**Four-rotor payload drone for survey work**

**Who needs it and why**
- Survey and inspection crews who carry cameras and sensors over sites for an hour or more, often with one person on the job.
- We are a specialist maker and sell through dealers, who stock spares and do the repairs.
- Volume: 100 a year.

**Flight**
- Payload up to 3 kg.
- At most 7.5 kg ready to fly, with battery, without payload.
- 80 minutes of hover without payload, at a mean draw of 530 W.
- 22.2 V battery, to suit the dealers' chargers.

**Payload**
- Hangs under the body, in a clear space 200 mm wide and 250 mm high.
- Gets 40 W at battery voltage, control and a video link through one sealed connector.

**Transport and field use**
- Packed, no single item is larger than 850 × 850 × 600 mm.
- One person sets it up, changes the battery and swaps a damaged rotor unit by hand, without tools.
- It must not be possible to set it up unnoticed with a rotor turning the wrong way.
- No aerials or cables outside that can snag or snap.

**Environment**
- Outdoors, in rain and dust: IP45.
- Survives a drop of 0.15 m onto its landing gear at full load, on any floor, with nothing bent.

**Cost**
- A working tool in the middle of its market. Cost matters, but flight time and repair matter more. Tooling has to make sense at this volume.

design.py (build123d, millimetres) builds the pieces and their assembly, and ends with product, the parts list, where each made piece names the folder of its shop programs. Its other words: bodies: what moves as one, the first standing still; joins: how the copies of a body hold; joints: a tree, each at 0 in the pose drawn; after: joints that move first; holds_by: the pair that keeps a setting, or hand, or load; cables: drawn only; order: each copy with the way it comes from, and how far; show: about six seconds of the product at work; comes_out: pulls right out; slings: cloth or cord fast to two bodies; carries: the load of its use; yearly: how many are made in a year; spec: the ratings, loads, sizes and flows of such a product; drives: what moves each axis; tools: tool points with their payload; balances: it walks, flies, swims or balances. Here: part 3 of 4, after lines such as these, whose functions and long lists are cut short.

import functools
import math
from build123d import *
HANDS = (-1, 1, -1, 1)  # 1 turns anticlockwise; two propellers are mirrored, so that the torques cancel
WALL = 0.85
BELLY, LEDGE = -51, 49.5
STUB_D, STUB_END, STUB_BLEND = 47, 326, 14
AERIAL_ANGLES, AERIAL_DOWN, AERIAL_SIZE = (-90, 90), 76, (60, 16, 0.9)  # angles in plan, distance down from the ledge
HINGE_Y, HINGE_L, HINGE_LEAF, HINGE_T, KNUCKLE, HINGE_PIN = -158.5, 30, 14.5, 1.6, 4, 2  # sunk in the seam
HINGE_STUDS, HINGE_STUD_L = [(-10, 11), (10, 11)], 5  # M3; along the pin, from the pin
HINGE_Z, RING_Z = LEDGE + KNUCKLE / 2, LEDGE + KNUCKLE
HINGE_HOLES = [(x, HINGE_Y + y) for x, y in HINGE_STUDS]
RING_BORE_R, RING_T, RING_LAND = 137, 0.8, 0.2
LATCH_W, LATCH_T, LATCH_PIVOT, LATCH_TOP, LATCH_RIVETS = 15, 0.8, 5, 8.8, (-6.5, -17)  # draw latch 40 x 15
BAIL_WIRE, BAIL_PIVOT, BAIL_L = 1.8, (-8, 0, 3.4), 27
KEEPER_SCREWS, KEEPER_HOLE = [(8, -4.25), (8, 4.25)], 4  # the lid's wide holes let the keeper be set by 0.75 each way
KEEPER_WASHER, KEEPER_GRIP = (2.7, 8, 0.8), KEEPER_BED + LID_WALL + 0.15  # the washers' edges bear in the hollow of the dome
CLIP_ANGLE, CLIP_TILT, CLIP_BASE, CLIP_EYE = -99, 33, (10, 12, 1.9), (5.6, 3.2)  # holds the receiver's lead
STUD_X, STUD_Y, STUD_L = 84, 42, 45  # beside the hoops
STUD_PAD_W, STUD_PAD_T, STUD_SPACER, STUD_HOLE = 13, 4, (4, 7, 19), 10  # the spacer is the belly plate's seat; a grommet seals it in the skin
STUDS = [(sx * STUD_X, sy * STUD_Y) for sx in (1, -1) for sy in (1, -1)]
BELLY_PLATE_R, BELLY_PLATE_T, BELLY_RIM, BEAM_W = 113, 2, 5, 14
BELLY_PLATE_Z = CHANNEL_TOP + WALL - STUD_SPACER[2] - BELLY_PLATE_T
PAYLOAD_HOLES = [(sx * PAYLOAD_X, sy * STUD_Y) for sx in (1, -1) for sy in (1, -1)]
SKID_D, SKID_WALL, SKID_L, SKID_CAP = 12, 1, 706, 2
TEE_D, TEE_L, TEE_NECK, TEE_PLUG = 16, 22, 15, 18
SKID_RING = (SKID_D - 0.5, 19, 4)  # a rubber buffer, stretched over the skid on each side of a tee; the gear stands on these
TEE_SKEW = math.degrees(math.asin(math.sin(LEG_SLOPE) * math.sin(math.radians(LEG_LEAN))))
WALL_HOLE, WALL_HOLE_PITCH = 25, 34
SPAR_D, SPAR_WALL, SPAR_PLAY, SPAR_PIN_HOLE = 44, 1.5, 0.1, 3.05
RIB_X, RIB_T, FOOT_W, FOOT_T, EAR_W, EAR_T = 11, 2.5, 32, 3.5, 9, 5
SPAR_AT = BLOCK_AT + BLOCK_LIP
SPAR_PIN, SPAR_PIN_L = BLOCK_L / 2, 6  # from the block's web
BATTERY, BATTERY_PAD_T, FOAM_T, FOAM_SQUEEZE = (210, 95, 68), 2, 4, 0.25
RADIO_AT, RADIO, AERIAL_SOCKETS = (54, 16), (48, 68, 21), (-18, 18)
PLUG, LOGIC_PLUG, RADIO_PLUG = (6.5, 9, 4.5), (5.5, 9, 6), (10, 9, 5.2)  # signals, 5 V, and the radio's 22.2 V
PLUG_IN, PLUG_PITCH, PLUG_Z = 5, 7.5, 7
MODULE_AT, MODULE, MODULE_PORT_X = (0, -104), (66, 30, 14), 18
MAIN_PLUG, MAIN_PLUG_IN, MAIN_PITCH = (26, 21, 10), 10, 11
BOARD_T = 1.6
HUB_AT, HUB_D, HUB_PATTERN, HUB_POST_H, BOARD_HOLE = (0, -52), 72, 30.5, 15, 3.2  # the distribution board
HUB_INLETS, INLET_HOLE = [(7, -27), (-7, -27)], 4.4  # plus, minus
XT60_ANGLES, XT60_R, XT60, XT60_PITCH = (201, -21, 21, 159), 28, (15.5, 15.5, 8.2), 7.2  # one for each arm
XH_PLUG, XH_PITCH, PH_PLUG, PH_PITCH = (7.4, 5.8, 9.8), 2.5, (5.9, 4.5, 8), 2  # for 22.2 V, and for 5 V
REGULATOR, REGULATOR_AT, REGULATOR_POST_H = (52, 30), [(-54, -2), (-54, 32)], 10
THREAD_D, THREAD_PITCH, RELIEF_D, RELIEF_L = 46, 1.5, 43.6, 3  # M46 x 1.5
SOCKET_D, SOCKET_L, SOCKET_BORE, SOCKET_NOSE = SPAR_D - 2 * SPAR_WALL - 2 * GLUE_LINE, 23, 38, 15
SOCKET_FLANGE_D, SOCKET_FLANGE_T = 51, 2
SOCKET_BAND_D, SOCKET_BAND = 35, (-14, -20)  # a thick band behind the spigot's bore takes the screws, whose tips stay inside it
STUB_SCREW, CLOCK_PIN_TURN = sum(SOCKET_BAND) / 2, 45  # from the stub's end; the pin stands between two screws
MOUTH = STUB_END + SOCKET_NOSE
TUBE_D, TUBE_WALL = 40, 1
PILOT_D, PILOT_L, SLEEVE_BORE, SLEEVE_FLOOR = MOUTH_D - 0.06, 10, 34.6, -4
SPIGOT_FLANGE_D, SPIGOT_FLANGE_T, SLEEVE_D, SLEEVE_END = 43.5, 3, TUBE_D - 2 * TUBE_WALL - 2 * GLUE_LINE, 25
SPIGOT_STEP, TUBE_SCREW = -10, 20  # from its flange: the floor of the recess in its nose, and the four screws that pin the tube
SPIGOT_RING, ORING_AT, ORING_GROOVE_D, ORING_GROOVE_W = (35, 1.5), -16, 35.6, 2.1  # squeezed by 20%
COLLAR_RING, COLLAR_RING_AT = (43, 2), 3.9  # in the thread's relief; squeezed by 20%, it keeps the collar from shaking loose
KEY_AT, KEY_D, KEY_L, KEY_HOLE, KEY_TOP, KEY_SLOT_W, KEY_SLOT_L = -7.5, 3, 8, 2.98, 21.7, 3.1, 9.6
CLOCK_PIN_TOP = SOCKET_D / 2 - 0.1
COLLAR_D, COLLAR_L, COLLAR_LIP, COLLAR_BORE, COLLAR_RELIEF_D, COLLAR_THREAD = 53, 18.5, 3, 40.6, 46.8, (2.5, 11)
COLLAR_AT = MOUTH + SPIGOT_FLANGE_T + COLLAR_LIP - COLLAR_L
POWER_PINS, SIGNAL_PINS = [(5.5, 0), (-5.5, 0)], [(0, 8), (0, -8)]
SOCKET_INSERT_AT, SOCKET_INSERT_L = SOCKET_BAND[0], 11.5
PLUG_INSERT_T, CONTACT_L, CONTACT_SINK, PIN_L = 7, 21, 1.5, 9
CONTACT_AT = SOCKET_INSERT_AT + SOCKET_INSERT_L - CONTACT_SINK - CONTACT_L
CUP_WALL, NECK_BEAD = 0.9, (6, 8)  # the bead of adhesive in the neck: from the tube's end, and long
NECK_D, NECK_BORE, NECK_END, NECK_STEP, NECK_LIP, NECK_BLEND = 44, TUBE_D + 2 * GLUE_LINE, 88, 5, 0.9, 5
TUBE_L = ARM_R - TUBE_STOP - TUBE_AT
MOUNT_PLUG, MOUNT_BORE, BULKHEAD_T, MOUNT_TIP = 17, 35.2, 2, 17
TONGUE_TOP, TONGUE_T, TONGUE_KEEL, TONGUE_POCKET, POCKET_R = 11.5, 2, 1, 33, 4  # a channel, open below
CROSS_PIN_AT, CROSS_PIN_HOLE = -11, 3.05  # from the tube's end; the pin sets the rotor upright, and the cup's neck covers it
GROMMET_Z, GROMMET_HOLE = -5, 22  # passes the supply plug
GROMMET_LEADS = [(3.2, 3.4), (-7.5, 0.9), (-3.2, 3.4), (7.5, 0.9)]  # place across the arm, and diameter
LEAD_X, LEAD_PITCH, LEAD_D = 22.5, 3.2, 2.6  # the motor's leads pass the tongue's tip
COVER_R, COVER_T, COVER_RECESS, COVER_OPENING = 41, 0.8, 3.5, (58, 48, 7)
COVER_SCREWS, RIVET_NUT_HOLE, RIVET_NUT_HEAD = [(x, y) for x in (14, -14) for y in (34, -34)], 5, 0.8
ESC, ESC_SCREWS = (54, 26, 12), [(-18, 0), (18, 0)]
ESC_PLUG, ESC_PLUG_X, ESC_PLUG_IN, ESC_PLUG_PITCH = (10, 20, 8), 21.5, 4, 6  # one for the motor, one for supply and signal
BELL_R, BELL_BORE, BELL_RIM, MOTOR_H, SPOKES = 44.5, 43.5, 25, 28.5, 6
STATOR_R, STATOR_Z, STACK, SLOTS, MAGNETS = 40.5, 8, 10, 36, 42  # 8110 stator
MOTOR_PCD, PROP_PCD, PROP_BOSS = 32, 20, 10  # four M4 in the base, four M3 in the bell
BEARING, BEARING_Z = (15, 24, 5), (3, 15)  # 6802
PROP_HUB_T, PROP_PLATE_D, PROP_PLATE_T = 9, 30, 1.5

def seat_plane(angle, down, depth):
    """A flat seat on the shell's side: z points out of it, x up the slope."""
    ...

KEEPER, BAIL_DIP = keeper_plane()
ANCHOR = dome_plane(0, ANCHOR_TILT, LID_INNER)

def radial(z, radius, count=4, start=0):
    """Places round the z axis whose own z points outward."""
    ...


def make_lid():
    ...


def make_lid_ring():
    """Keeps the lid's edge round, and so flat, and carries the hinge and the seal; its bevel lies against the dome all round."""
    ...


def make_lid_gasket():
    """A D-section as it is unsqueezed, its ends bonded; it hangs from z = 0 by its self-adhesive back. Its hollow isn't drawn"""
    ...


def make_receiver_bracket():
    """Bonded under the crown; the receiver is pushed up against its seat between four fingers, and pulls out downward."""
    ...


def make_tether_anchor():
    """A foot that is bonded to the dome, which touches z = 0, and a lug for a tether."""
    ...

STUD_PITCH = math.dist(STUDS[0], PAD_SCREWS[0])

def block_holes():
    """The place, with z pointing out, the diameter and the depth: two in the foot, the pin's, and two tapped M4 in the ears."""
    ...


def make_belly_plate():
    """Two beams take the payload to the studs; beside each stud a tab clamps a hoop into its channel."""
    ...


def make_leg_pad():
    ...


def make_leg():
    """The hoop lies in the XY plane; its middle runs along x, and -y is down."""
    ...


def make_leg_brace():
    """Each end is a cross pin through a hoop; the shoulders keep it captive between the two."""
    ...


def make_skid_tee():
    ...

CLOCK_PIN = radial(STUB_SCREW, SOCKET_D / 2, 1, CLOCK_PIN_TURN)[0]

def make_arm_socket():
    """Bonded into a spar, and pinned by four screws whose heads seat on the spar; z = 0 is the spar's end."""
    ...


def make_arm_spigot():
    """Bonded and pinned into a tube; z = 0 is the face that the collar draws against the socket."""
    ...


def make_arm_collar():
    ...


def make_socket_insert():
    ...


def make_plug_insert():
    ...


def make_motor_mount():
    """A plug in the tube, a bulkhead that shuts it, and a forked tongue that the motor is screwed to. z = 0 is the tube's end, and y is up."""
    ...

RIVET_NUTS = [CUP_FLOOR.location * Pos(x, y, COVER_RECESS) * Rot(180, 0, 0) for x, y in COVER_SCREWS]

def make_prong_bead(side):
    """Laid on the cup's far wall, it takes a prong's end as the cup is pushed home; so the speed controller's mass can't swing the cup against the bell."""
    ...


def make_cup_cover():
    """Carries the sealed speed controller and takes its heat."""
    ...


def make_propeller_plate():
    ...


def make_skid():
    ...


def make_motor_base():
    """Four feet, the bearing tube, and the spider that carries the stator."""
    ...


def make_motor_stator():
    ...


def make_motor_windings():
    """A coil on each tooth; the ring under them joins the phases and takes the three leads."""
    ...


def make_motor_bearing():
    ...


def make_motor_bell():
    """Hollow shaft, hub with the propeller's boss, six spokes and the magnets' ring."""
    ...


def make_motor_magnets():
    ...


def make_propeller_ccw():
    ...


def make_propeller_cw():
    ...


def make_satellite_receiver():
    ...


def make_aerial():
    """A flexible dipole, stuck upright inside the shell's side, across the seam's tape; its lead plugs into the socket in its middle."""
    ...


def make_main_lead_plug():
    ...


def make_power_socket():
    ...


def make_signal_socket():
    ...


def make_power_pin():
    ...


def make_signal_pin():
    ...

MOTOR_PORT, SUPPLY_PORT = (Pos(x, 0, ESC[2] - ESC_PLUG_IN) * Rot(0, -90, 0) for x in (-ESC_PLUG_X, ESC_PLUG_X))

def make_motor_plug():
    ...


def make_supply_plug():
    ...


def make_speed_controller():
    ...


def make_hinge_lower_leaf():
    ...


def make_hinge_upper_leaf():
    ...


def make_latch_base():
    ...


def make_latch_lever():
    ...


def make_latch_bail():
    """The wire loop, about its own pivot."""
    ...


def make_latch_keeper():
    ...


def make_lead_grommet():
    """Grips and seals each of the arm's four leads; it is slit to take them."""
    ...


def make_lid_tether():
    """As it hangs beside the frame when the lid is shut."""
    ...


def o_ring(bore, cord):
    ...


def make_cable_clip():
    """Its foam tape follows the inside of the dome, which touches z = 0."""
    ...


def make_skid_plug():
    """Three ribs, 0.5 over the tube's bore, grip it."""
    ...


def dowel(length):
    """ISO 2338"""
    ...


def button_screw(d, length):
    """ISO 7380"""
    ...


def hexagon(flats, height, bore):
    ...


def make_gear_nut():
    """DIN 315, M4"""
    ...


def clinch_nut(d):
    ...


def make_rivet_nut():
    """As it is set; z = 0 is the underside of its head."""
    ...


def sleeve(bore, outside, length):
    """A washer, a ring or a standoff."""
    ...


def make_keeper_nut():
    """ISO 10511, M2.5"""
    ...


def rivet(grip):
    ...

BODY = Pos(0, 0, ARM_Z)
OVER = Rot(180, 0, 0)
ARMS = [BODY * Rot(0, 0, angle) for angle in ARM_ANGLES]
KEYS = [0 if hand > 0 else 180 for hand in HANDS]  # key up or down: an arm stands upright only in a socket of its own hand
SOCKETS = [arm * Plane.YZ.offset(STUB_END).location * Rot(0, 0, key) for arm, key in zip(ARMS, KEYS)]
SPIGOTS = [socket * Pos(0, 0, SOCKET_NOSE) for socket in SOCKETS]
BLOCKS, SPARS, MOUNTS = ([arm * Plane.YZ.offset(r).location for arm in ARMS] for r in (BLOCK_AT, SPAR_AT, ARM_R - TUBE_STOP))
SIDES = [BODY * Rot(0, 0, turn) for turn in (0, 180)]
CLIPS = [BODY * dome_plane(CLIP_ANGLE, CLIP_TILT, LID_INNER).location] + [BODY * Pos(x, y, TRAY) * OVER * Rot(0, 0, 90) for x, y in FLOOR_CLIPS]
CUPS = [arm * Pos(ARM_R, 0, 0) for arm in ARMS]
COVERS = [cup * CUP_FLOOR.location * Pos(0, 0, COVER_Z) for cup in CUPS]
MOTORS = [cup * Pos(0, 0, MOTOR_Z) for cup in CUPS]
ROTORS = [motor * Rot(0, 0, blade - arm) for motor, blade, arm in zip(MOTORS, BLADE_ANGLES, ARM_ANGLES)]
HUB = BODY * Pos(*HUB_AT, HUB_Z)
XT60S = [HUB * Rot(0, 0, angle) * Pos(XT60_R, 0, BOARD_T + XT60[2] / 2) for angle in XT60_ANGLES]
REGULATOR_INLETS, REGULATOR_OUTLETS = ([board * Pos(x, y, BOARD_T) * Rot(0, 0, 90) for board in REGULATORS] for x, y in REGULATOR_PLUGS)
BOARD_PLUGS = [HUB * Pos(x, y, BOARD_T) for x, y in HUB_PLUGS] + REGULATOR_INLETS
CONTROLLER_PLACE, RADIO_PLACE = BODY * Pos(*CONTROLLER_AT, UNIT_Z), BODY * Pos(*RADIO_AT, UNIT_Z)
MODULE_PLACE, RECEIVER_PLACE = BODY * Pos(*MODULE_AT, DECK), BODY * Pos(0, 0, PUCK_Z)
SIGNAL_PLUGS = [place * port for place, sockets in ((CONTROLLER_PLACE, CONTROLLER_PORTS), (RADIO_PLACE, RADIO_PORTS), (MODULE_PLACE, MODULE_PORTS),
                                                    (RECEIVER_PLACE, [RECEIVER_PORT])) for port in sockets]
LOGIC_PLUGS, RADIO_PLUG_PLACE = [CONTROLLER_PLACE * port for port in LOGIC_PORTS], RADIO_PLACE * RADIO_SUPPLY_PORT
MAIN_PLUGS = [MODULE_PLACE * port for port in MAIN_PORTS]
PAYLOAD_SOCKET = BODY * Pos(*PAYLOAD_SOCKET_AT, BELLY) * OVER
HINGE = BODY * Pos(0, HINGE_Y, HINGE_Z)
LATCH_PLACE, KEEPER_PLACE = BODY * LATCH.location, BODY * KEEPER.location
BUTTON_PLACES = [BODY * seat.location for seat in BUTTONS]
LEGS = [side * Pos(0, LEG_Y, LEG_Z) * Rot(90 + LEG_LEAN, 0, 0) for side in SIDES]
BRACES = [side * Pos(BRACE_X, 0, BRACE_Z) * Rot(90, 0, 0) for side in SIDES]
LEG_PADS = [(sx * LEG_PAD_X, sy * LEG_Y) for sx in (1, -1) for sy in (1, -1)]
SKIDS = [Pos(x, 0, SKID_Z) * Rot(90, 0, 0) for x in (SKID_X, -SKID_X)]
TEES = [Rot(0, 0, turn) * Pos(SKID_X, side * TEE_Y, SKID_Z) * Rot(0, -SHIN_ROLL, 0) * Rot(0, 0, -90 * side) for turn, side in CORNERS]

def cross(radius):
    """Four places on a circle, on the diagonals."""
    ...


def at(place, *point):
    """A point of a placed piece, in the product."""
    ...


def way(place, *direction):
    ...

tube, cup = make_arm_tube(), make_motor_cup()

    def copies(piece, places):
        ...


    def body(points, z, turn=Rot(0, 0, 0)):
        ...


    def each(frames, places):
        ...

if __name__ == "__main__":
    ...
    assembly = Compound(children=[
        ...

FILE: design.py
        MAIN_PLUGS[1] * make_main_lead_plug(),  # Main lead plug-1
        HINGE * make_hinge_lower_leaf(),  # Hinge lower leaf-1
        HINGE * make_hinge_upper_leaf(),  # Hinge upper leaf-1
        *copies(hexagon(5.5, 2.4, 3), body(HINGE_HOLES, LEDGE - WALL, OVER) + body(HINGE_HOLES, RING_Z + RING_T)),  # Hinge nut
        LATCH_PLACE * make_latch_base(),  # Latch base-1
        LATCH_PLACE * make_latch_lever(),  # Latch lever-1
        LATCH_PLACE * Pos(BAIL_PIVOT) * Rot(0, BAIL_DIP, 0) * make_latch_bail(),  # Latch bail-1
        *copies(rivet(WALL + LATCH_T), [LATCH_PLACE * Pos(x, 0, LATCH_T) for x in LATCH_RIVETS]),  # Latch rivet
        BODY * make_lid(),  # Lid-1
        BODY * Pos(0, 0, RING_Z) * make_lid_ring(),  # Lid ring-1
        BODY * Pos(0, 0, RING_Z) * make_lid_gasket(),  # Lid gasket-1
        KEEPER_PLACE * make_latch_keeper(),  # Latch keeper-1
        *copies(button_screw(2.5, 8), [KEEPER_PLACE * Pos(x, y, LATCH_T) for x, y in KEEPER_SCREWS]),  # Keeper screw
        *copies(sleeve(*KEEPER_WASHER), [KEEPER_PLACE * Pos(x, y, -KEEPER_GRIP) * OVER for x, y in KEEPER_SCREWS]),  # Keeper washer
        *copies(make_keeper_nut(), [KEEPER_PLACE * Pos(x, y, -KEEPER_GRIP - KEEPER_WASHER[2]) * OVER for x, y in KEEPER_SCREWS]),  # Keeper nut
        *copies(make_cable_clip(), CLIPS),  # Cable clip
        BODY * make_receiver_bracket(),  # Receiver bracket-1
        RECEIVER_PLACE * make_satellite_receiver(),  # Satellite receiver-1
        *copies(make_tether_anchor(), each(SIDES, [ANCHOR.location])),  # Tether anchor
        *copies(make_lid_tether(), SIDES),  # Lid tether
        *copies(make_aerial(), [BODY * Rot(0, 0, angle - 90) for angle in AERIAL_ANGLES]),  # Aerial
        *copies(make_leg(), LEGS),  # Leg
        *copies(make_leg_brace(), BRACES),  # Leg brace
        *copies(make_skid_tee(), TEES),  # Skid tee
        *copies(make_skid(), each(SKIDS, [Pos(0, 0, -SKID_L / 2)])),  # Skid
        *copies(sleeve(*SKID_RING), each(TEES, radial(0, TEE_L / 2, 2))),  # Skid ring
        *copies(make_skid_plug(), each(SKIDS, [Pos(0, 0, SKID_L / 2), OVER * Pos(0, 0, SKID_L / 2)])),  # Skid plug
        BODY * Pos(0, 0, BELLY_PLATE_Z) * make_belly_plate(),  # Belly plate-1
        *copies(clinch_nut(3), body(PAYLOAD_HOLES, BELLY_PLATE_Z + BELLY_PLATE_T)),  # Payload nut
        *copies(make_leg_pad(), body(LEG_PADS, BELLY_PLATE_Z + BELLY_PLATE_T)),  # Leg pad
        *copies(make_gear_nut(), body(STUDS, BELLY_PLATE_Z, OVER)),  # Gear nut
        *copies(make_arm_socket(), SOCKETS),  # Arm socket
        *copies(make_socket_insert(), each(SOCKETS, [Pos(0, 0, SOCKET_INSERT_AT)])),  # Socket insert
        *copies(make_power_socket(), each(SOCKETS, [Pos(x, y, CONTACT_AT) for x, y in POWER_PINS])),  # Power socket
        *copies(make_signal_socket(), each(SOCKETS, [Pos(x, y, CONTACT_AT) for x, y in SIGNAL_PINS])),  # Signal socket
        *copies(button_screw(2.5, 4), each(SOCKETS, radial(STUB_SCREW, SPAR_D / 2))),  # Socket screw
        *copies(make_arm_spigot(), SPIGOTS),  # Arm spigot
        *copies(dowel(KEY_L), each(SPIGOTS, radial(KEY_AT, KEY_TOP - KEY_L, 1, 90)) + each(SOCKETS, radial(STUB_SCREW, CLOCK_PIN_TOP - KEY_L, 1, CLOCK_PIN_TURN))),  # Key pin
        *copies(o_ring(*SPIGOT_RING), each(SPIGOTS, [Pos(0, 0, ORING_AT)])),  # Spigot O-ring
        *copies(o_ring(*COLLAR_RING), each(SOCKETS, [Pos(0, 0, COLLAR_RING_AT)])),  # Collar O-ring
        *copies(make_plug_insert(), each(SPIGOTS, [Pos(0, 0, SPIGOT_STEP)])),  # Plug insert
        *copies(make_power_pin(), each(SPIGOTS, [Pos(x, y, SPIGOT_STEP - PLUG_INSERT_T) for x, y in POWER_PINS])),  # Power pin
        *copies(make_signal_pin(), each(SPIGOTS, [Pos(x, y, SPIGOT_STEP - PLUG_INSERT_T) for x, y in SIGNAL_PINS])),  # Signal pin
        *copies(make_arm_collar(), each(ARMS, [Plane.YZ.offset(COLLAR_AT).location])),  # Arm collar
        *copies(tube, each(SPIGOTS[:2], [Pos(0, 0, SPIGOT_FLANGE_T)])),  # Front arm tube
        *copies(tube, each(SPIGOTS[2:], [Pos(0, 0, SPIGOT_FLANGE_T)])),  # Rear arm tube
        *copies(button_screw(2.5, 4), each(SPIGOTS, radial(TUBE_SCREW, TUBE_D / 2))),  # Spigot screw
        *copies(cup, CUPS[:2]),  # Front motor cup
        *copies(cup, CUPS[2:]),  # Rear motor cup
        *copies(make_motor_mount(), MOUNTS),  # Motor mount
        *copies(dowel(TUBE_D), each(MOUNTS, radial(CROSS_PIN_AT, -TUBE_D / 2, 1))),  # Cross pin
        *copies(make_lead_grommet(), each(MOUNTS, [Pos(0, GROMMET_Z, BULKHEAD_T)])),  # Lead grommet
        *copies(sleeve(TUBE_D, NECK_D - 2 * CUP_WALL, NECK_BEAD[1]), each(MOUNTS, [Pos(0, 0, -sum(NECK_BEAD))])),  # Neck bead
        *copies(make_prong_bead(1), CUPS),  # Left prong bead
        *copies(make_prong_bead(-1), CUPS),  # Right prong bead
        *copies(button_screw(4, 8), each(MOTORS, [p * Pos(0, 0, -TONGUE_T) * OVER for p in cross(MOTOR_PCD / 2)])),  # Motor screw
        *copies(make_motor_base(), MOTORS),  # Motor base
        *copies(make_motor_stator(), MOTORS),  # Motor stator
        *copies(make_motor_windings(), MOTORS),  # Motor windings
        *copies(make_motor_bearing(), each(MOTORS, [Pos(0, 0, z) for z in BEARING_Z])),  # Motor bearing
        *copies(make_motor_bell(), ROTORS),  # Motor bell
        *copies(make_motor_magnets(), ROTORS),  # Motor magnets
        *copies(make_propeller_cw(), each(ROTORS[::2], [Pos(0, 0, MOTOR_H)])),  # Propeller CW
        *copies(make_propeller_ccw(), each(ROTORS[1::2], [Pos(0, 0, MOTOR_H)])),  # Propeller CCW
        *copies(make_propeller_plate(), each(ROTORS, [Pos(0, 0, MOTOR_H + PROP_HUB_T)])),  # Propeller plate
        *copies(button_screw(3, 16), each(ROTORS, [p * Pos(0, 0, MOTOR_H + PROP_HUB_T + PROP_PLATE_T) for p in cross(PROP_PCD / 2)])),  # Propeller screw
        *copies(make_rivet_nut(), each(CUPS, RIVET_NUTS)),  # Rivet nut
        *copies(make_cup_cover(), COVERS),  # Cup cover
        *copies(make_speed_controller(), each(COVERS, [Pos(0, 0, COVER_T)])),  # Speed controller
        *copies(make_motor_plug(), each(COVERS, [Pos(0, 0, COVER_T) * MOTOR_PORT])),  # Motor plug
        *copies(make_supply_plug(), each(COVERS, [Pos(0, 0, COVER_T) * SUPPLY_PORT])),  # Supply plug
        *copies(button_screw(3, 6), each(COVERS, [Pos(x, y) * OVER for x, y in ESC_SCREWS])),  # Speed controller screw
        *copies(button_screw(3, 10), each(COVERS, [Pos(x, y) * OVER for x, y in COVER_SCREWS])),  # Cover screw
    ])


# ================================================================ wiring
def cable(d, colour, through):
    return {"d": d, "finish": colour + " silicone", "through": [[body, [round(v, 2) for v in p], [round(v, 3) for v in run.normalized()]] for body, p, run in through]}


def lead(d, colour, corners, bodies=("frame",)):
    """A cable along straight runs between corners, bent round each of them; bodies carry the corners in turn, the last all the rest."""
    runs = [b - a for a, b in zip(corners, corners[1:])]
    turns = [0, *(math.tan(math.radians(a.get_angle(b)) / 2) for a, b in zip(runs, runs[1:])), 0]
    fits = [run.length / max(a + b, 1e-6) for run, a, b in zip(runs, turns, turns[1:])]
    points = [(corners[0], runs[0], 0)]
    for k in range(1, len(runs)):
        reach = turns[k] * min(fits[k - 1], fits[k], 5 * d + 10)
        points += [(corners[k] - runs[k - 1].normalized() * reach, runs[k - 1], k), (corners[k] + runs[k].normalized() * reach, runs[k], k)]
    points.append((corners[-1], runs[-1], len(runs)))
    points = [p for p, before in zip(points, [None, *points]) if not before or (p[0] - before[0]).length > 0.5]
    return cable(d, colour, [(bodies[min(k, len(bodies) - 1)], p, run) for p, run, k in points])


def pair(d, colours, corners, spread, upright=False, crossed=False):
    """Two wires side by side (or one over the other); spread is their half distance at the start and at the end, where crossed ones have changed places."""
    runs = [Vector((b - a).X, (b - a).Y) for a, b in zip(corners, corners[1:])]
    left = [Vector(-run.Y, run.X).normalized() if run.length > 1 else None for run in runs]
    left = [side or next(v for v in left[k:] + left[::-1] if v) for k, side in enumerate(left)]
    mitres = [Vector(0, 0, 1) if upright else (a + b) / (1 + a.dot(b)) for a, b in zip([left[0], *left], [*left, left[-1]])]
    if crossed:
        mitres[-3:] = [runs[-2].normalized().cross(mitres[-3]), -mitres[-2], -mitres[-1]]
    gaps = [spread[0]] * 2 + [0.55 * d] * (len(corners) - 4) + [spread[1]] * 2
    return [lead(d, colour, [p + side * gap * sign for p, side, gap in zip(corners, mitres, gaps)]) for colour, sign in zip(colours, (1, -1))]


def twisted(d, colours, corners, radius, ends, turns):
    """Two wires laid round each other along a path with bends of this radius; ends are the first wire's offsets from the path, at its start and its end."""
    path = FilletPolyline(*corners, radius=radius)
    steps, close = round(path.length / (2 * d)), 0.53 * d
    places = [(path @ (k / steps), path % (k / steps)) for k in range(steps + 1)]
    sides = [ends[0].normalized()]
    for _, ahead in places[1:]:
        sides.append((sides[-1] - ahead * sides[-1].dot(ahead)).normalized())
    lay = sides[-1].get_signed_angle(ends[1], places[-1][1]) + 360 * turns

    def offset(k):
        """The wires close up over the first and last quarter."""
        share, (_, ahead) = k / steps, places[k]
        gap = close + (ends[share > 0.5].length - close) * math.cos(math.pi * min(2 * share, 2 - 2 * share, 0.5)) ** 2
        return sides[k].rotate(Axis((0, 0, 0), ahead), lay * (share - math.sin(2 * math.pi * share) / 8)) * gap

    cables = []
    for colour, sign in zip(colours, (1, -1)):
        points = [point + offset(k) * sign for k, (point, _) in enumerate(places)]
        runs = [places[0][1], *(b - a for a, b in zip(points, points[2:])), places[-1][1]]
        cables.append(cable(d, colour, [("frame", point, run) for point, run in zip(points, runs)]))
    return cables


def inside(*points):
    return [at(BODY, *point) for point in points]


def from_plug(place, length=9):
    """The start of a lead at a plug in a unit's side."""
    return [at(place, 0, PLUG[1] - PLUG_IN + run, 0) for run in (0, length)]


def from_board(place, length=8, size=XH_PLUG):
    return [at(place, 0, 0, size[2] + run) for run in (0, length)]


def to_payload(x, y, length):
    """The end of a lead at the payload socket's solder cups."""
    return [at(PAYLOAD_SOCKET, x, y, -19 - run) for run in (length, 0)]


def from_button(number):
    return [at(BUTTON_PLACES[number], 0, 0, -23 - run) for run in (0, 10)]


POWER, SIGNAL = ("red", "black"), ("orange", "brown")
MAIN_WIRE, ARM_WIRE, SMALL_WIRE, THIN_WIRE = 6, 3.4, 1.3, 0.9  # 8, 14, 22 and 26 AWG
DATA_CABLE, COAX = 2.5, 1.4  # screened multicore of 28 AWG, aerial lead
COIL_FROM, COIL_L, COIL_R = MOUTH + 48, 100, 15  # the arm's leads take a loose turn in its tube


def stub_cables(k):
    """From the distribution board and the flight controller, through the spar and its bung, to the contacts in arm k's socket."""
    arm, rear, sx = ARMS[k], k > 1, (-1, 1, 1, -1)[k]
    tails = (STUB_END + CONTACT_AT, 0, 0)
    power = [at(XT60S[k], XT60[0] + 9 + run, 0, 0) for run in (0, 13 if rear else 8)]
    power += inside((sx * 74, -12, 6), (sx * 58, 52, 6)) + [at(arm, 106, 0, -1)] if rear else [at(arm, 120, 0, -1)]
    power += [at(arm, *p) for p in ((150, 0, -1), (258, 0, 0), tails)]
    signal = from_plug(SIGNAL_PLUGS[(4, 0, 8, 5)[k]], 8)
    signal += inside((sx * 44, 72, -8)) if rear else inside((sx * 28, -16, -25), (sx * 64, -52, -25))
    signal += [at(arm, *p) for p in ((108, 0, 3), (150, 0, 3), (236, 12, 0), (266, 0, 0), tails)]
    return [*pair(ARM_WIRE, POWER, power, (XT60_PITCH / 2, POWER_PINS[0][0]), crossed=KEYS[k]),
            *pair(THIN_WIRE, SIGNAL, signal, (0.6, SIGNAL_PINS[0][1]), upright=True, crossed=KEYS[k])]


def arm_cables(k):
    """From arm k's pins through its tube and the mount's grommet to the speed controller, and on to the motor.

    In the cup the supply leads swing out to the sides and the motor's loop outward: each is over 100 long, so the cover comes down 45 on its leads."""
    arm, body, cables = ARMS[k], (f"arm {k + 1}",), []
    supply, motor = (COVERS[k] * Pos(0, 0, COVER_T) * port for port in (SUPPLY_PORT, MOTOR_PORT))
    quarters = (360 - KEYS[k]) // 90
    for n, (colour, (y, d)) in enumerate(zip((POWER[0], SIGNAL[0], POWER[1], SIGNAL[1]), GROMMET_LEADS)):
        radius, side = SIGNAL_PINS[0][1] if n % 2 else POWER_PINS[0][0], math.copysign(1, y)
        rings = [(MOUTH + SPIGOT_STEP + 3, radius, 0), (MOUTH + 28, radius, 0), *[(COIL_FROM + COIL_L * q / quarters, COIL_R, q) for q in range(quarters + 1)]]
        corners = [at(arm * Rot(KEYS[k] + 90 * (n + q), 0, 0), x, reach, 0) for x, reach, q in rings]
        bight = ((-40, y, GROMMET_Z), (-20, side * 44, GROMMET_Z), (28, side * 40, -1)) if n % 2 else ((-33, y, GROMMET_Z), (-15, side * 36, GROMMET_Z), (19, side * 36, -7))
        corners += [at(CUPS[k], *p) for p in ((-85, y, GROMMET_Z), *bight)]
        cables.append(lead(d, colour, corners + [at(supply, ESC_PLUG[0] + rise, y, 0) for rise in (6 if n % 2 else 11, 0)], body))
    for n in (-1, 0, 1):
        corners = [at(motor, ESC_PLUG[0] + rise, n * ESC_PLUG_PITCH, 0) for rise in (0, 9)]
        corners += [at(CUPS[k], *p) for p in ((8, n * 12, -6.5), (47, n * 12, -7.5), (47, n * 9, 8.6), (LEAD_X, n * LEAD_PITCH, 8.6))]
        cables.append(lead(LEAD_D, "black", corners + [at(MOTORS[k], LEAD_X, n * LEAD_PITCH, STATOR_Z - 2.8)], body))
    return cables

def power_cables():
    """The main leads, and the branches to the regulators, the flight controller, the radio and the payload.

    Both main pairs are twisted, and the one to the board goes down outside the frame, away from the compass."""
    plus = [way(plug, 0, -MAIN_PITCH / 2, 0) for plug in MAIN_PLUGS]
    battery = inside((-BATTERY[0] / 2, -34, 38), (-140, -34, 38), (-128, MODULE_AT[1], 38)) + [at(MAIN_PLUGS[0], -back, 0, 0) for back in (14, 0)]
    cables = twisted(MAIN_WIRE, POWER, battery, 27, (Vector(0, -3.2, 0), plus[0]), -1)
    inlet = at(HUB, 0, HUB_INLETS[0][1], BOARD_T + MAIN_WIRE / 2)
    main = [at(MAIN_PLUGS[1], -run, 0, 0) for run in (0, 32)] + inside((81, -148, -11), (0, -148, -11)) + [inlet]
    cables += twisted(MAIN_WIRE, POWER, main, 28, (plus[1], Vector(HUB_INLETS[0][0], 0, 0)), 1)
    for start, route, end, pitches in (
            (from_board(BOARD_PLUGS[0], 6), ((-30, -16, 0), (-60, -10, -2)), from_board(BOARD_PLUGS[4])[::-1], (XH_PITCH, XH_PITCH)),
            (from_board(BOARD_PLUGS[2], 7), ((-40, -24, 2), (-56, 20, 0)), from_board(BOARD_PLUGS[5])[::-1], (XH_PITCH, XH_PITCH)),
            (from_board(REGULATOR_OUTLETS[0], 9, PH_PLUG), ((-27, 20, -3), (-18, 74, -6)), from_plug(LOGIC_PLUGS[0], 13)[::-1], (PH_PITCH, PH_PITCH)),
            (from_board(REGULATOR_OUTLETS[1], 7, PH_PLUG), ((-32, 60, -5), (-16, 92, -14)), from_plug(LOGIC_PLUGS[1], 20)[::-1], (PH_PITCH, PH_PITCH)),
            (from_board(BOARD_PLUGS[1], 6), ((22, -10, -2), (27, -22, -24), (40, -34, -23)), from_plug(RADIO_PLUG_PLACE, 10)[::-1], (XH_PITCH, 5)),
            (from_board(BOARD_PLUGS[3], 10), ((16, -18, 5), (16, 70, 0)), to_payload(0, -2.5, 24), (XH_PITCH, 2))):
        cables += pair(SMALL_WIRE, POWER, start + inside(*route) + end, [pitch / 2 for pitch in pitches])
    return cables


def signal_cables():
    """The two buttons, the data of radio, power module and payload, the aerials, and the receiver's lead, which loops past the lid's hinge and unplugs in the lid."""
    def clip(number, *runs):
        return [at(CLIPS[number], run, 0, -CLIP_BASE[2] - CLIP_EYE[1] / 2) for run in runs]

    def plug(number, length=9):
        return from_plug(SIGNAL_PLUGS[number], length)

    lid, button, x = (*["lid"] * 6, "frame"), ("white", "black"), WALL_HOLE_PITCH
    power = plug(12, 8) + inside((18, -74, 5), (27, -40, 7), (27, 70, 4), (4, 94, -6), (4, 118, -6), (30, 134, -2)) + from_button(0)[::-1]
    safety = plug(6, 10) + inside((-4, 96, -8), (-4, 118, -8), (-30, 134, -2)) + from_button(1)[::-1]
    receiver = plug(13, 22) + inside((-17, -92, 89)) + clip(0, 4, -4, -14)
    receiver += inside((-21, -124, 38), (-62, -138, 26), (-62, -138, -12), (-x, -124, -12), (-x, -96, -12)) + clip(1, 16, -10) + inside((-28, -30, -26), (-6, -22, -24))
    cables = [*pair(THIN_WIRE, button, power, (0.6, 2.5)), *pair(THIN_WIRE, button, safety, (0.6, 2.5)),
              lead(DATA_CABLE, "black", plug(1, 12) + inside((24, -28, -27), (50, -50, -22)) + plug(9, 18)[::-1]),
              lead(DATA_CABLE, "black", plug(11, 9) + inside((-18, -73, 6), (-14, -14, 6)) + plug(3, 13)[::-1]),
              lead(DATA_CABLE, "black", plug(7, 22)[:1] + to_payload(-2.5, 1, 11.5)),
              lead(DATA_CABLE, "black", plug(10, 14) + inside((34, 88, -16)) + to_payload(2.5, 1, 16)),
              lead(DATA_CABLE, "black", receiver + plug(2, 16)[::-1], lid)]
    nose = inside((x, -150, -26), (x, -124, -24), (x, -113, -13), (x, -96, -13)) + clip(2, 16, -10)
    tail = inside((0, 130, -13), (0, 96, -13), (12, 81, -12), (60, 58, -14), (88, 54, -16), (88, -42, -21), (72, -42, -21))
    for angle, socket, route in zip(AERIAL_ANGLES, AERIAL_SOCKETS, (nose, tail)):
        start = [at(BODY * seat_plane(angle, AERIAL_DOWN, WALL + depth).location) for depth in (3.45, 12)]
        cables.append(lead(COAX, "grey", start + route + [at(RADIO_PLACE, socket, -RADIO[1] / 2 - run, PLUG_Z) for run in (14, 5)]))
    return cables


# ================================================================ product
def names(piece, *numbers):
    return [f"{piece}-{n}" for n in numbers]


def share(piece, k, count=1):
    """Arm k's copies of a piece that each arm has count of."""
    return names(piece, *range(k * count + 1, (k + 1) * count + 1))


def coloured(piece, k):
    return f"{'Front' if k < 2 else 'Rear'} {piece}-{k % 2 + 1}"


def blade(k):
    return f"Propeller {'CCW' if HANDS[k] > 0 else 'CW'}-{k // 2 + 1}"


def made(folder, material, finish, **more):
    return {"folder": folder, "material": material, "finish": finish, **more}


def unit(name, material, finish, grams, **more):
    return {"bought": name, "material": material, "finish": finish, "grams": grams, **more}


def stock_tube(d, wall, length, finish, work):
    grams = round(math.pi * (d - wall) * wall * length * CARBON_DENSITY / 1000, 1)
    return unit(f"roll-wrapped carbon tube {d:g} x {d - 2 * wall:g}, 100 GPa along it, {length:g} long, {work}", CARBON, finish, grams)


def standard(name, finish="stainless steel"):
    return {"bought": name, "finish": finish}


def thread(d, pitch, start, end, male=False):
    return {"male": male, "d": d, "pitch": pitch, "from": list(start), "to": list(end)}


def hinge_studs(side):
    return [thread(3, 0.5, (x, y, side * KNUCKLE / 2), (x, y, side * (KNUCKLE / 2 + HINGE_STUD_L)), True) for x, y in HINGE_STUDS]


def put(copies, direction=None, travel=None, **more):
    return {"put": [copies] if isinstance(copies, str) else copies, **({"from": list(direction), "travel": travel} if direction else {}), **more}


def group(name, *steps):
    return {"group": name, "steps": list(steps)}


ABOVE, BELOW = (0, 0, 1), (0, 0, -1)
ALUMINIUM, HARD_ALUMINIUM, SHEET_ALUMINIUM = "aluminium 6061-T6", "aluminium 7075-T6", "aluminium 5052-H32"
RED, WHITE, BLACK = "#dc1f26 paint", "#f4f4f2 paint", "#2a2a2a paint"
MOTOR = "brushless outrunner motor 8110, 135 KV, 25 A, sensorless"
HINGE_UNIT, LATCH_UNIT = "butt hinge 30 x 29 x 1.6 with four M3 studs, brass, painted", "toggle latch 40 x 15, wire bail, stainless, 200 N"
BUTTON_UNIT = "panel push button 12 mm, latching, flush, IP65, 2 A"
CARBON, CARBON_DENSITY = "carbon fibre in epoxy", 1.55
SHELLS = ("Body shell-1", "Upper shell-1")
FOUR = range(4)
MOTOR_FIXED = [[*share("Motor base", k), *share("Motor stator", k), *share("Motor windings", k), *share("Motor bearing", k, 2)] for k in FOUR]
MOTOR_TURNING = [[*share("Motor bell", k), *share("Motor magnets", k)] for k in FOUR]
PRONG_BEADS = ("Left prong bead", "Right prong bead")
ARM_SHARES = {"Arm spigot": 1, "Spigot screw": 4, "Key pin": 1, "Spigot O-ring": 1, "Plug insert": 1, "Power pin": 2, "Signal pin": 2,
              "Motor mount": 1, "Cross pin": 1, "Lead grommet": 1, "Neck bead": 1, **dict.fromkeys(PRONG_BEADS, 1), "Motor screw": 4, "Rivet nut": 4, "Cup cover": 1,
              "Speed controller": 1, "Motor plug": 1, "Supply plug": 1, "Speed controller screw": 2, "Cover screw": 4}


def arm_joins(k):
    n, tube, cup = k + 1, coloured("arm tube", k), coloured("motor cup", k)
    return [  # Carbon is bonded to anodised aluminium with epoxy, and pinned
            [f"Spar-{n}", f"Spar block-{n}", "glue"], [f"Arm socket-{n}", f"Spar-{n}", "glue"], [f"Arm spigot-{n}", tube, "glue"],
            [f"Motor mount-{n}", tube, "glue"], [f"Cross pin-{n}", f"Motor mount-{n}", "glue"],
            [f"Spar pin-{n}", f"Spar block-{n}", "glue"],
            # The skins carry no rotor load: elastic sealant beds them on the spars, and adhesive holds the cups
            [tube, cup, "glue"], *[[f"Neck bead-{n}", piece, "glue"] for piece in (tube, cup)],
            *[[f"{bead}-{n}", piece, "glue"] for bead in PRONG_BEADS for piece in (f"Motor mount-{n}", cup)],
            *[[f"Stub sealant-{n}", piece, "glue"] for piece in (*SHELLS, f"Spar-{n}", f"Arm socket-{n}")],
            [f"Socket insert-{n}", f"Arm socket-{n}", "glue"], [f"Key pin-{n + 4}", f"Arm socket-{n}", "press"],
            [f"Key pin-{n}", f"Arm spigot-{n}", "press"], [f"Plug insert-{n}", f"Arm spigot-{n}", "glue"],
            *[[contact, f"Socket insert-{n}", "glue"] for contact in share("Power socket", k, 2) + share("Signal socket", k, 2)],
            *[[contact, f"Plug insert-{n}", "glue"] for contact in share("Power pin", k, 2) + share("Signal pin", k, 2)],
            *[[nut, cup, "crimp"] for nut in share("Rivet nut", k, 4)],
            [f"Lead bung-{n}", f"Spar-{n}", "press"], [f"Arm lead socket-{n}", "Distribution board-1", "solder"],
            # Plugs hold by their sprung contacts and come off by hand
            [f"Arm lead plug-{n}", f"Arm lead socket-{n}", "press"], *[[f"{plug}-{n}", f"Speed controller-{n}", "press"] for plug in ("Motor plug", "Supply plug")]]


def spar_steps(k):
    n, out = k + 1, way(ARMS[k], 1, 0, 0)
    return [group(f"spar {n}", put(f"Arm socket-{n}"),
                  group(f"live contacts {n}", put(f"Socket insert-{n}"), put(share("Power socket", k, 2) + share("Signal socket", k, 2), out, 25)),
                  put(f"@live contacts {n}", out, 60), put(f"Key pin-{n + 4}", way(SOCKETS[k] * CLOCK_PIN, 0, 0, 1), 12),
                  put(f"Spar-{n}", -out, 42), put(f"Lead bung-{n}", -out, 32)),
            put(f"@spar {n}", out, 225), put(f"Spar pin-{n}", ABOVE, 45), put(f"Collar O-ring-{n}", out, 15),
            *[put(screw, way(SOCKETS[k] * place, 0, 0, 1), 10) for screw, place in zip(share("Socket screw", k, 4), radial(0, 1))],
            put(f"Stub sealant-{n}", in_place="poured")]


def arm_steps(k):
    n, out, down = k + 1, way(ARMS[k], 1, 0, 0), way(COVERS[k], 0, 0, -1)
    return [group(f"arm {n}", put(f"Arm spigot-{n}"), put(f"Key pin-{n}", way(SPIGOTS[k], 0, 1, 0), 12), put(f"Spigot O-ring-{n}", -out, 30),
                  group(f"pins {n}", put(f"Plug insert-{n}"), put(share("Power pin", k, 2) + share("Signal pin", k, 2), out, 32)),
                  put(f"@pins {n}", -out, 42), put(f"Arm collar-{n}", out, 45), put(coloured("arm tube", k), out, 30),
                  *[put(screw, way(SPIGOTS[k] * place, 0, 0, 1), 10) for screw, place in zip(share("Spigot screw", k, 4), radial(0, 1))],
                  put(f"Motor mount-{n}", out, 25), put(f"Cross pin-{n}", way(MOUNTS[k], 1, 0, 0), 45), put(f"Lead grommet-{n}", path=[out * 8, (0, 0, -30)]),
                  group(f"cup {n}", put(coloured("motor cup", k)), put(share("Rivet nut", k, 4), down, 12),
                        put([f"{bead}-{n}" for bead in PRONG_BEADS], path=[out * -15, (0, 0, 40)])),
                  put(f"@cup {n}", out, 140), put(f"Neck bead-{n}", in_place="poured"),
                  put(MOTOR_FIXED[k] + MOTOR_TURNING[k], ABOVE, 30), put(share("Motor screw", k, 4), BELOW, 55),
                  group(f"cover {n}", put(f"Cup cover-{n}"), put(f"Speed controller-{n}", -down, 5), put(share("Speed controller screw", k, 2), down, 10),
                        put([f"Motor plug-{n}", f"Supply plug-{n}"], -down, 10)),
                  put(f"@cover {n}", down, 28), put(share("Cover screw", k, 4), down, 14)),
            put(f"@arm {n}", out, 50)]


def gear_steps():
    """Each hoop takes its two tees, and slides onto both skids between their rings; the braces go into the first, and the second slides onto them too."""
    hoops = []
    for n, (tees, end) in enumerate((((1, 4), (0, 1, 0)), ((2, 3), (0, -1, 0))), 1):
        hoops.append([group(f"hoop {n}", put(f"Leg-{n}"), *[put(f"Skid tee-{k}", way(TEES[k - 1] * Rot(0, TEE_SKEW, 0), 0, 0, -1), 25) for k in tees]),
                      put(names("Skid ring", *[2 * k - 1 for k in tees]), end, 290), put(f"@hoop {n}", end, 290), put(names("Skid ring", *[2 * k for k in tees]), end, 290)])
    along = way(SKIDS[0], 0, 0, 1)
    return [group("gear", put(names("Skid", 1, 2)), *hoops[0], put(names("Leg brace", 1, 2), (0, -1, 0), 20), *hoops[1],
                  put(names("Skid plug", 1, 3), along, 15), put(names("Skid plug", 2, 4), -along, 15)), put("@gear", BELOW, 50),
            group("plate", put("Belly plate-1"), put([*names("Payload nut", 1, 2, 3, 4), *names("Leg pad", 1, 2, 3, 4)], ABOVE, 5)),
            put("@plate", BELOW, 30), put(names("Gear nut", 1, 2, 3, 4), BELOW, 28)]


product = {
    "name": "Quadcopter payload drone",
    "yearly": 100,
    "balances": True,
    "pieces": {
        "Body shell": made("body_shell", "ASA", WHITE),
        "Upper shell": made("upper_shell", "ASA", WHITE),
        "Lid": made("lid", "ASA", WHITE),
        "Lid ring": made("lid_ring", ALUMINIUM, "aluminium"),
        "Receiver bracket": made("receiver_bracket", "PA12", "black plastic"),
        "Tether anchor": made("tether_anchor", "PA12", "black plastic"),
        "Frame tray": made("frame_tray", SHEET_ALUMINIUM, "aluminium"),
        "Spar block": made("spar_block", ALUMINIUM, "black anodised", threads=[thread(4, 0.7, at(p), at(p, 0, 0, -EAR_T)) for p, d, _ in block_holes() if d == 4]),
        "Lead bung": made("lead_bung", "foam", "grey foam"),
        "Stud pad": made("stud_pad", ALUMINIUM, "aluminium", threads=[thread(4, 0.7, (x, 0, 0), (x, 0, STUD_PAD_T)) for x in (0, STUD_PITCH)]),
        "Battery deck": made("battery_deck", SHEET_ALUMINIUM, "black anodised"),
        "Battery pad": made("battery_pad", "foam", "black foam"),
        "Stop pad": made("stop_pad", "foam", "black foam"),
        "Damping pad": made("damping_pad", "foam", "grey foam"),
        "Distribution board": made("distribution_board", "FR4", "#1d2a24 plastic"),
        "Regulator board": made("regulator_board", "FR4", "green plastic"),
        "Belly plate": made("belly_plate", ALUMINIUM, "black anodised"),
        "Leg": made("leg", HARD_ALUMINIUM, BLACK),
        "Leg brace": made("leg_brace", HARD_ALUMINIUM, "black anodised"),
        "Leg pad": made("leg_pad", "rubber EPDM", "black rubber"),
        "Skid tee": made("skid_tee", "aluminium A356", "aluminium"),
        "Arm socket": made("arm_socket", ALUMINIUM, "black anodised", threads=[
            thread(THREAD_D, THREAD_PITCH, (0, 0, SOCKET_FLANGE_T + RELIEF_L), (0, 0, SOCKET_NOSE), True),
            *[thread(2.5, 0.45, at(p), at(p, 0, 0, (SOCKET_BAND_D - SOCKET_D) / 2)) for p in radial(STUB_SCREW, SOCKET_D / 2)]]),
        "Arm spigot": made("arm_spigot", ALUMINIUM, "black anodised", threads=[
            thread(2.5, 0.45, at(p), at(p, 0, 0, (SLEEVE_BORE - SLEEVE_D) / 2)) for p in radial(TUBE_SCREW, SLEEVE_D / 2)]),
        "Arm collar": made("arm_collar", ALUMINIUM, "black anodised", threads=[thread(THREAD_D, THREAD_PITCH, (0, 0, COLLAR_THREAD[0]), (0, 0, COLLAR_THREAD[1]))]),
        "Socket insert": made("socket_insert", "PA12", "#c9b48a plastic"),
        "Plug insert": made("plug_insert", "PA12", "#c9b48a plastic"),
        "Front motor cup": made("motor_cup", "ASA", RED, inside=BLACK),
        "Rear motor cup": made("motor_cup", "ASA", WHITE, inside=BLACK),
        "Motor mount": made("motor_mount", ALUMINIUM, "black anodised"),
        "Cup cover": made("cup_cover", SHEET_ALUMINIUM, "black anodised"),
        "Propeller plate": made("propeller_plate", SHEET_ALUMINIUM, "black anodised"),
        "Spar": stock_tube(SPAR_D, SPAR_WALL, STUB_END - SPAR_AT, "#333335 plastic", "drilled"),
        "Front arm tube": stock_tube(TUBE_D, TUBE_WALL, TUBE_L, RED, "drilled, lacquered red"),
        "Rear arm tube": stock_tube(TUBE_D, TUBE_WALL, TUBE_L, WHITE, "drilled, lacquered white"),
        "Skid": stock_tube(SKID_D, SKID_WALL, SKID_L, BLACK, "lacquered"),
        "Motor base": unit(MOTOR, "aluminium 7075", "black anodised", 28, threads=[thread(4, 0.7, at(p), at(p, 0, 0, 6)) for p in cross(MOTOR_PCD / 2)]),
        "Motor stator": unit(MOTOR, "silicon steel", "#3f7a4a paint", 70),
        "Motor windings": unit(MOTOR, "copper", "copper", 50),
        "Motor bearing": unit(MOTOR, "bearing steel", "steel", 7),
        "Motor bell": unit(MOTOR, "aluminium and steel", "black anodised", 62,
                           threads=[thread(3, 0.5, at(p, 0, 0, MOTOR_H), at(p, 0, 0, MOTOR_H - 6.5)) for p in cross(PROP_PCD / 2)]),
        "Motor magnets": unit(MOTOR, "neodymium", "nickel", 32),
        "Propeller CW": unit("carbon propeller 30 x 10.5 in, clockwise", "carbon fibre on foam", "#333335 plastic", 97),
        "Propeller CCW": unit("carbon propeller 30 x 10.5 in, anticlockwise", "carbon fibre on foam", "#333335 plastic", 97),
        "Speed controller": unit("brushless speed controller 40 A, 6S, potted, with sealed sockets, IP67", "aluminium", "grey anodised", 45,
                                 threads=[thread(3, 0.5, (x, y, 0), (x, y, 6.5)) for x, y in ESC_SCREWS]),
        "Battery": unit("lithium polymer battery pack 6S, 22.2 V, 32 Ah, 710 Wh, with 150 A fuse, protection board and thermistor", "lithium pouch cells", "#30343a plastic", 2850),
        "Battery strap": unit("hook-and-loop strap 20 x 400", "webbing", "#b02020 fabric", 6, flexible=True),
        "Battery plug": unit("XT90-S anti-spark plug, 90 A, 120 A peak", "nylon", "yellow plastic", 14),
        "Main lead plug": unit("XT90 plug with pins, 90 A, 120 A peak", "nylon", "yellow plastic", 9),
        "Power module": unit("power module with Hall current sensor and solid-state main switch, soft start, on unless its button is shut, 150 A",
                             "aluminium", "#24408e plastic", 62),
        "Motor plug": unit("three-pole keyed motor plug, sealed, 3.5 mm contacts, 30 A, 60 A peak", "nylon", "yellow plastic", 4),
        "Supply plug": unit("four-pole keyed plug, sealed, two 3.5 mm contacts of 30 A and two signal contacts", "nylon", "black plastic", 4),
        "Lid gasket": unit("self-adhesive hollow D seal 7 x 6, EPDM sponge, bonded into a ring", "foam", "black foam", 8),
        "Stub sealant": unit("elastic polyurethane sealant, from a cartridge, with primer", "polyurethane rubber", "white rubber", 2.8),
        "Neck bead": unit("elastic polyurethane adhesive, from a cartridge, with primer", "polyurethane rubber", "black rubber", 1.3),
        **{bead: unit("elastic polyurethane adhesive, from a cartridge, with primer", "polyurethane rubber", "black rubber", 0.7) for bead in PRONG_BEADS},
        "Seam tape": unit("glass-fibre tape 12 wide, laid wet with epoxy", "glass fibre in epoxy", "white plastic", 2.8),
        "Lid tether": unit("braided polyester cord 1.5 mm, 500 N", "polyester cord", "black fabric", 0.5, flexible=True),
        "Cable clip": unit("self-adhesive cable clip, base 12 x 10", "nylon", "black plastic", 0.3),
        "Arm lead socket": unit("XT60PW board socket, 45 A", "nylon", "yellow plastic", 4),
        "Arm lead plug": unit("XT60 cable plug, 45 A", "nylon", "yellow plastic", 4),
        "Board plug": unit("JST XH connector, 2 way, 3 A, header and plug", "nylon", "white plastic", 0.4),
        "Regulator outlet plug": unit("JST PH connector, 2 way, 2 A, header and plug", "nylon", "white plastic", 0.3),
        "Signal plug": unit("keyed latching signal plug, 1.25 mm pitch, for 26 to 30 AWG, 1 A", "nylon", "black plastic", 0.3),
        "Logic supply plug": unit("keyed latching plug, 2 way, 2 mm pitch, for 22 to 26 AWG, 3 A", "nylon", "white plastic", 0.4),
        "Radio supply plug": unit("XT30 cable plug, 15 A", "nylon", "yellow plastic", 1),
        "Payload socket": unit("circular connector M12 A, 12 pins, panel, front mount, sealed flange, IP67, 30 V, 1.5 A", "brass, nickel plated", "nickel", 21,
                               threads=[thread(16, 1.5, (0, 0, 0), (0, 0, -15), True), thread(12, 1, (0, 0, 4), (0, 0, -5))]),
        "Payload socket nut": unit("panel nut M16 x 1.5", "nickel brass", "nickel", 2.8, threads=[thread(16, 1.5, (0, 0, 0), (0, 0, 3))]),
        "Payload cap": unit("sealing screw cap for an M12 socket, IP67", "nylon", "black plastic", 1, threads=[thread(12, 1, (0, 0, 4), (0, 0, -3), True)]),
        "Flight controller": unit("flight controller with inertial sensors and barometer, two 5 V inputs, 5 W", "aluminium", "aluminium", 46),
        "Radio unit": unit("control and video radio air unit, 12 to 26 V, 8 W", "aluminium", "aluminium", 70),
        "Satellite receiver": unit("GNSS receiver with compass, 5 V, 0.5 W", "ABS", "black plastic", 30),
        "Aerial": unit("flexible adhesive dipole aerial with a coaxial socket, 2.4 GHz", "polyimide", "black plastic", 2, flexible=True),
        "Power socket": unit("gold-plated bullet socket 4 mm, 50 A", "brass", "gold", 2.5),
        "Power pin": unit("gold-plated bullet pin 4 mm, 50 A", "brass", "gold", 2.2),
        "Signal socket": unit("gold-plated bullet socket 2 mm", "brass", "gold", 0.7),
        "Signal pin": unit("gold-plated bullet pin 2 mm", "brass", "gold", 0.6),
        "Push button": unit(BUTTON_UNIT, "stainless steel 304", "stainless steel", 5, threads=[thread(12, 0.75, (0, 0, 0), (0, 0, -12), True)]),
        "Push button cap": unit(BUTTON_UNIT, "stainless steel 304", "stainless steel", 0.8),
        "Vent": unit("open breather plug M12 x 0.75, baffle cap and stainless mesh, IP45", "nylon", "black plastic", 2, threads=[thread(12, 0.75, (0, 0, 0), (0, 0, -10), True)]),
        "Panel nut": unit("panel nut M12 x 0.75", "nickel brass", "nickel", 1.1, threads=[thread(12, 0.75, (0, 0, 0), (0, 0, 3))]),
        "Wall grommet": unit("push-in grommet, open, bore 22, for a 25 mm hole in a 1 mm panel", "rubber EPDM", "black rubber", 1.2),
        "Stud grommet": unit("push-in grommet, open, bore 7, for a 10 mm hole in a 1 mm panel", "rubber EPDM", "black rubber", 0.4),
        "Lead grommet": unit("split sealing grommet for two leads of 3.4 and two of 0.9, for a 22 mm hole in a 2 mm panel", "rubber EPDM", "black rubber", 3),
        "Hinge lower leaf": unit(HINGE_UNIT, "brass", WHITE, 7.5, threads=hinge_studs(-1)),
        "Hinge upper leaf": unit(HINGE_UNIT, "brass", WHITE, 6, threads=hinge_studs(1)),
        "Latch base": unit(LATCH_UNIT, "stainless steel 304", "stainless steel", 1.8),
        "Latch lever": unit(LATCH_UNIT, "stainless steel 304", "stainless steel", 2.5),
        "Latch bail": unit(LATCH_UNIT, "stainless steel 304", "stainless steel", 1.1),
        "Latch keeper": unit("catch plate for toggle latch 40, stainless, 250 N", "stainless steel 304", "stainless steel", 1.1),
        "Stud spacer": unit("round spacer M4, 7 x 19, tapped through, aluminium", "aluminium", "black anodised", 1.4, threads=[thread(4, 0.7, (0, 0, 0), (0, 0, STUD_SPACER[2]))]),
        "Gear nut": unit("wing nut DIN 315 M4, with a nylon locking patch", "stainless steel 304", "stainless steel", 1.9, threads=[thread(4, 0.7, (0, 0, 0), (0, 0, 5.2))]),
        "Skid plug": unit("ribbed rubber end plug for tube dia. 12 x 1", "rubber EPDM", "black rubber", 0.9),
        "Skid ring": unit("rubber buffer ring 11.5 x 19 x 4", "rubber EPDM", "black rubber", 0.85),
        "Key pin": standard("ISO2338 3x8"),
        "Cross pin": standard("ISO2338 3x40"),
        "Spar pin": standard(f"ISO2338 3x{SPAR_PIN_L}"),
        "Rivet nut": unit("blind rivet nut M3, flat head, sheet 0.5-2, aluminium", "aluminium AlMg5", "aluminium", 0.3, threads=[thread(3, 0.5, (0, 0, -4.5), (0, 0, -8.2))]),
        "Flange nut": standard("CLINCH M3"),
        "Foot nut": standard("CLINCH M4"),
        "Payload nut": standard("CLINCH M3"),
        "Distribution board post": standard(f"STANDOFF M3x{HUB_POST_H}"),
        "Regulator post": standard(f"STANDOFF M3x{REGULATOR_POST_H}"),
        "Spigot O-ring": standard("ORING 35x1.5", "black rubber"),
        "Collar O-ring": standard("ORING 43x2", "black rubber"),
        "Latch rivet": standard("RIVET 2.5x1.65"),
        "Keeper screw": standard("ISO7380 M2.5x8"),
        "Keeper washer": unit("large washer M2.5, 8 x 0.8, stainless", "stainless steel 304", "stainless steel", 0.3),
        "Keeper nut": standard("ISO10511 M2.5"),
        # The nuts, screws and studs from here on are set with a medium thread lock that is safe on ASA; it also seals the gear studs in their spacers, and the socket and spigot screws.
        "Hinge nut": standard("ISO4032 M3"),
        "Board screw": standard("ISO7380 M3x6"),
        "Flange screw": standard("ISO7380 M3x6"),
        "Foot screw": standard("ISO7380 M4x8"),
        "Ear screw": standard("ISO7380 M4x6"),
        "Gear stud": standard(f"ISO4017 M4x{STUD_L}", "blackened stainless steel"),
        "Socket screw": standard("ISO7380 M2.5x4", "blackened stainless steel"),
        "Spigot screw": standard("ISO7380 M2.5x4", "blackened stainless steel"),
        "Motor screw": standard("ISO7380 M4x8"),
        "Propeller screw": standard("ISO7380 M3x16", "blackened stainless steel"),
        "Speed controller screw": standard("ISO7380 M3x6", "blackened stainless steel"),
        "Cover screw": standard("ISO7380 M3x10", "blackened stainless steel"),
    },
    "bodies": {
        "frame": ["Body shell-1"],
        "lid": ["Lid-1", "Lid ring-1", "Lid gasket-1", "Hinge upper leaf-1", *names("Hinge nut", 3, 4), "Latch keeper-1", "Receiver bracket-1", "Satellite receiver-1",
                "Signal plug-14", "Cable clip-1",
                *[copy for piece in ("Keeper screw", "Keeper washer", "Keeper nut", "Tether anchor") for copy in names(piece, 1, 2)]],
        "latch lever": ["Latch lever-1"],
        "latch bail": ["Latch bail-1"],
        "power button": ["Push button cap-1"],
        "safety button": ["Push button cap-2"],
        **{f"arm {k + 1}": [coloured("arm tube", k), coloured("motor cup", k), *MOTOR_FIXED[k],
                            *[copy for piece, count in ARM_SHARES.items() for copy in share(piece, k, count)]] for k in FOUR},
        **{f"collar {k + 1}": share("Arm collar", k) for k in FOUR},
        **{f"rotor {k + 1}": [*MOTOR_TURNING[k], blade(k), *share("Propeller plate", k), *share("Propeller screw", k, 4)] for k in FOUR},
    },
    "joins": [
        *[join for k in FOUR for join in arm_joins(k)],
        *[[piece, "Frame tray-1", "press"] for piece in [*names("Flange nut", *range(1, 9)), *names("Foot nut", 1, 2, 3, 4),
                                                         *names("Distribution board post", 1, 2, 3, 4), *names("Regulator post", 1, 2, 3, 4)]],
        [*SHELLS, "glue"], *[[tape, half, "glue"] for tape in names("Seam tape", 1, 2, 3, 4) for half in SHELLS],
        *[[aerial, half, "glue"] for aerial in names("Aerial", 1, 2) for half in SHELLS],
        # The stud pads are bedded in sealant; the wing nuts draw the plate up until its rubber pads squeeze the hoops into their channels
        *[join for n in (1, 2, 3, 4) for join in ([f"Stud pad-{n}", "Body shell-1", "glue"], [f"Leg pad-{n}", "Belly plate-1", "glue"], [f"Payload nut-{n}", "Belly plate-1", "press"])],
        # The lid ring takes a fillet of elastic glue all round, which isn't drawn
        *[[piece, "Lid-1", "glue"] for piece in ("Lid ring-1", "Receiver bracket-1", *names("Tether anchor", 1, 2), "Cable clip-1")],
        ["Lid gasket-1", "Lid ring-1", "glue"], *[[pad, "Battery deck-1", "glue"] for pad in ("Battery pad-1", *names("Stop pad", 1, 2))],
        # Nuts and rivets hold hinge, latch and keeper; the glue is a bed of sealant that shuts the holes under them
        *[[piece, "Upper shell-1", "glue"] for piece in ("Hinge lower leaf-1", "Latch base-1")], ["Hinge upper leaf-1", "Lid ring-1", "glue"], ["Latch keeper-1", "Lid-1", "glue"],
        # These are held by double-sided tape, the power module by hook-and-loop tape, and peel off to be changed
        *[[pad, piece, "glue"] for pad, on in (("Damping pad-1", "Flight controller-1"), ("Damping pad-2", "Radio unit-1")) for piece in (on, "Frame tray-1")],
        *[[clip, "Frame tray-1", "glue"] for clip in names("Cable clip", 2, 3)], ["Power module-1", "Battery deck-1", "glue"],
        # The fingers hold the receiver, and a patch of tape on their seat keeps its compass from turning
        ["Satellite receiver-1", "Receiver bracket-1", "glue"], ["Satellite receiver-1", "Receiver bracket-1", "snap"],
        # Only a board plug's header is soldered; it and its plug are drawn as one
        *[[f"Board plug-{n}", "Distribution board-1" if n < 5 else f"Regulator board-{n - 4}", "solder"] for n in range(1, 7)],
        *[[f"Regulator outlet plug-{n}", f"Regulator board-{n}", "solder"] for n in (1, 2)],
        # The small plugs latch, and the XT plugs hold by their sprung contacts
        *[[f"Signal plug-{n}", on, "press"] for n, on in enumerate([*["Flight controller-1"] * 9, *["Radio unit-1"] * 2, *["Power module-1"] * 2, "Satellite receiver-1"], 1)],
        *[[plug, "Flight controller-1", "press"] for plug in names("Logic supply plug", 1, 2)], ["Radio supply plug-1", "Radio unit-1", "press"],
        *[[plug, "Power module-1", "press"] for plug in ("Battery plug-1", "Main lead plug-1")],
        *[[strap, "Battery-1", "tie"] for strap in names("Battery strap", 1, 2)], *[[f"Lid tether-{n}", end, "tie"] for n in (1, 2) for end in ("Battery deck-1", f"Tether anchor-{n}")],
        *[join for n in (1, 2, 3, 4) for join in ([f"Skid tee-{n}", f"Leg-{1 if n in (1, 4) else 2}", "glue"],
                                                  [f"Skid tee-{n}", f"Skid-{(n + 1) // 2}", "glue"], [f"Skid plug-{n}", f"Skid-{(n + 1) // 2}", "press"])],
        *[[ring, f"Skid-{k + 1}", "press"] for k in (0, 1) for ring in share("Skid ring", k, 4)],
        # The braces hold by their pins and shoulders; epoxy takes up the play, and seals the hoops' holes
        *[[brace, hoop, "glue"] for brace in names("Leg brace", 1, 2) for hoop in names("Leg", 1, 2)],
    ],
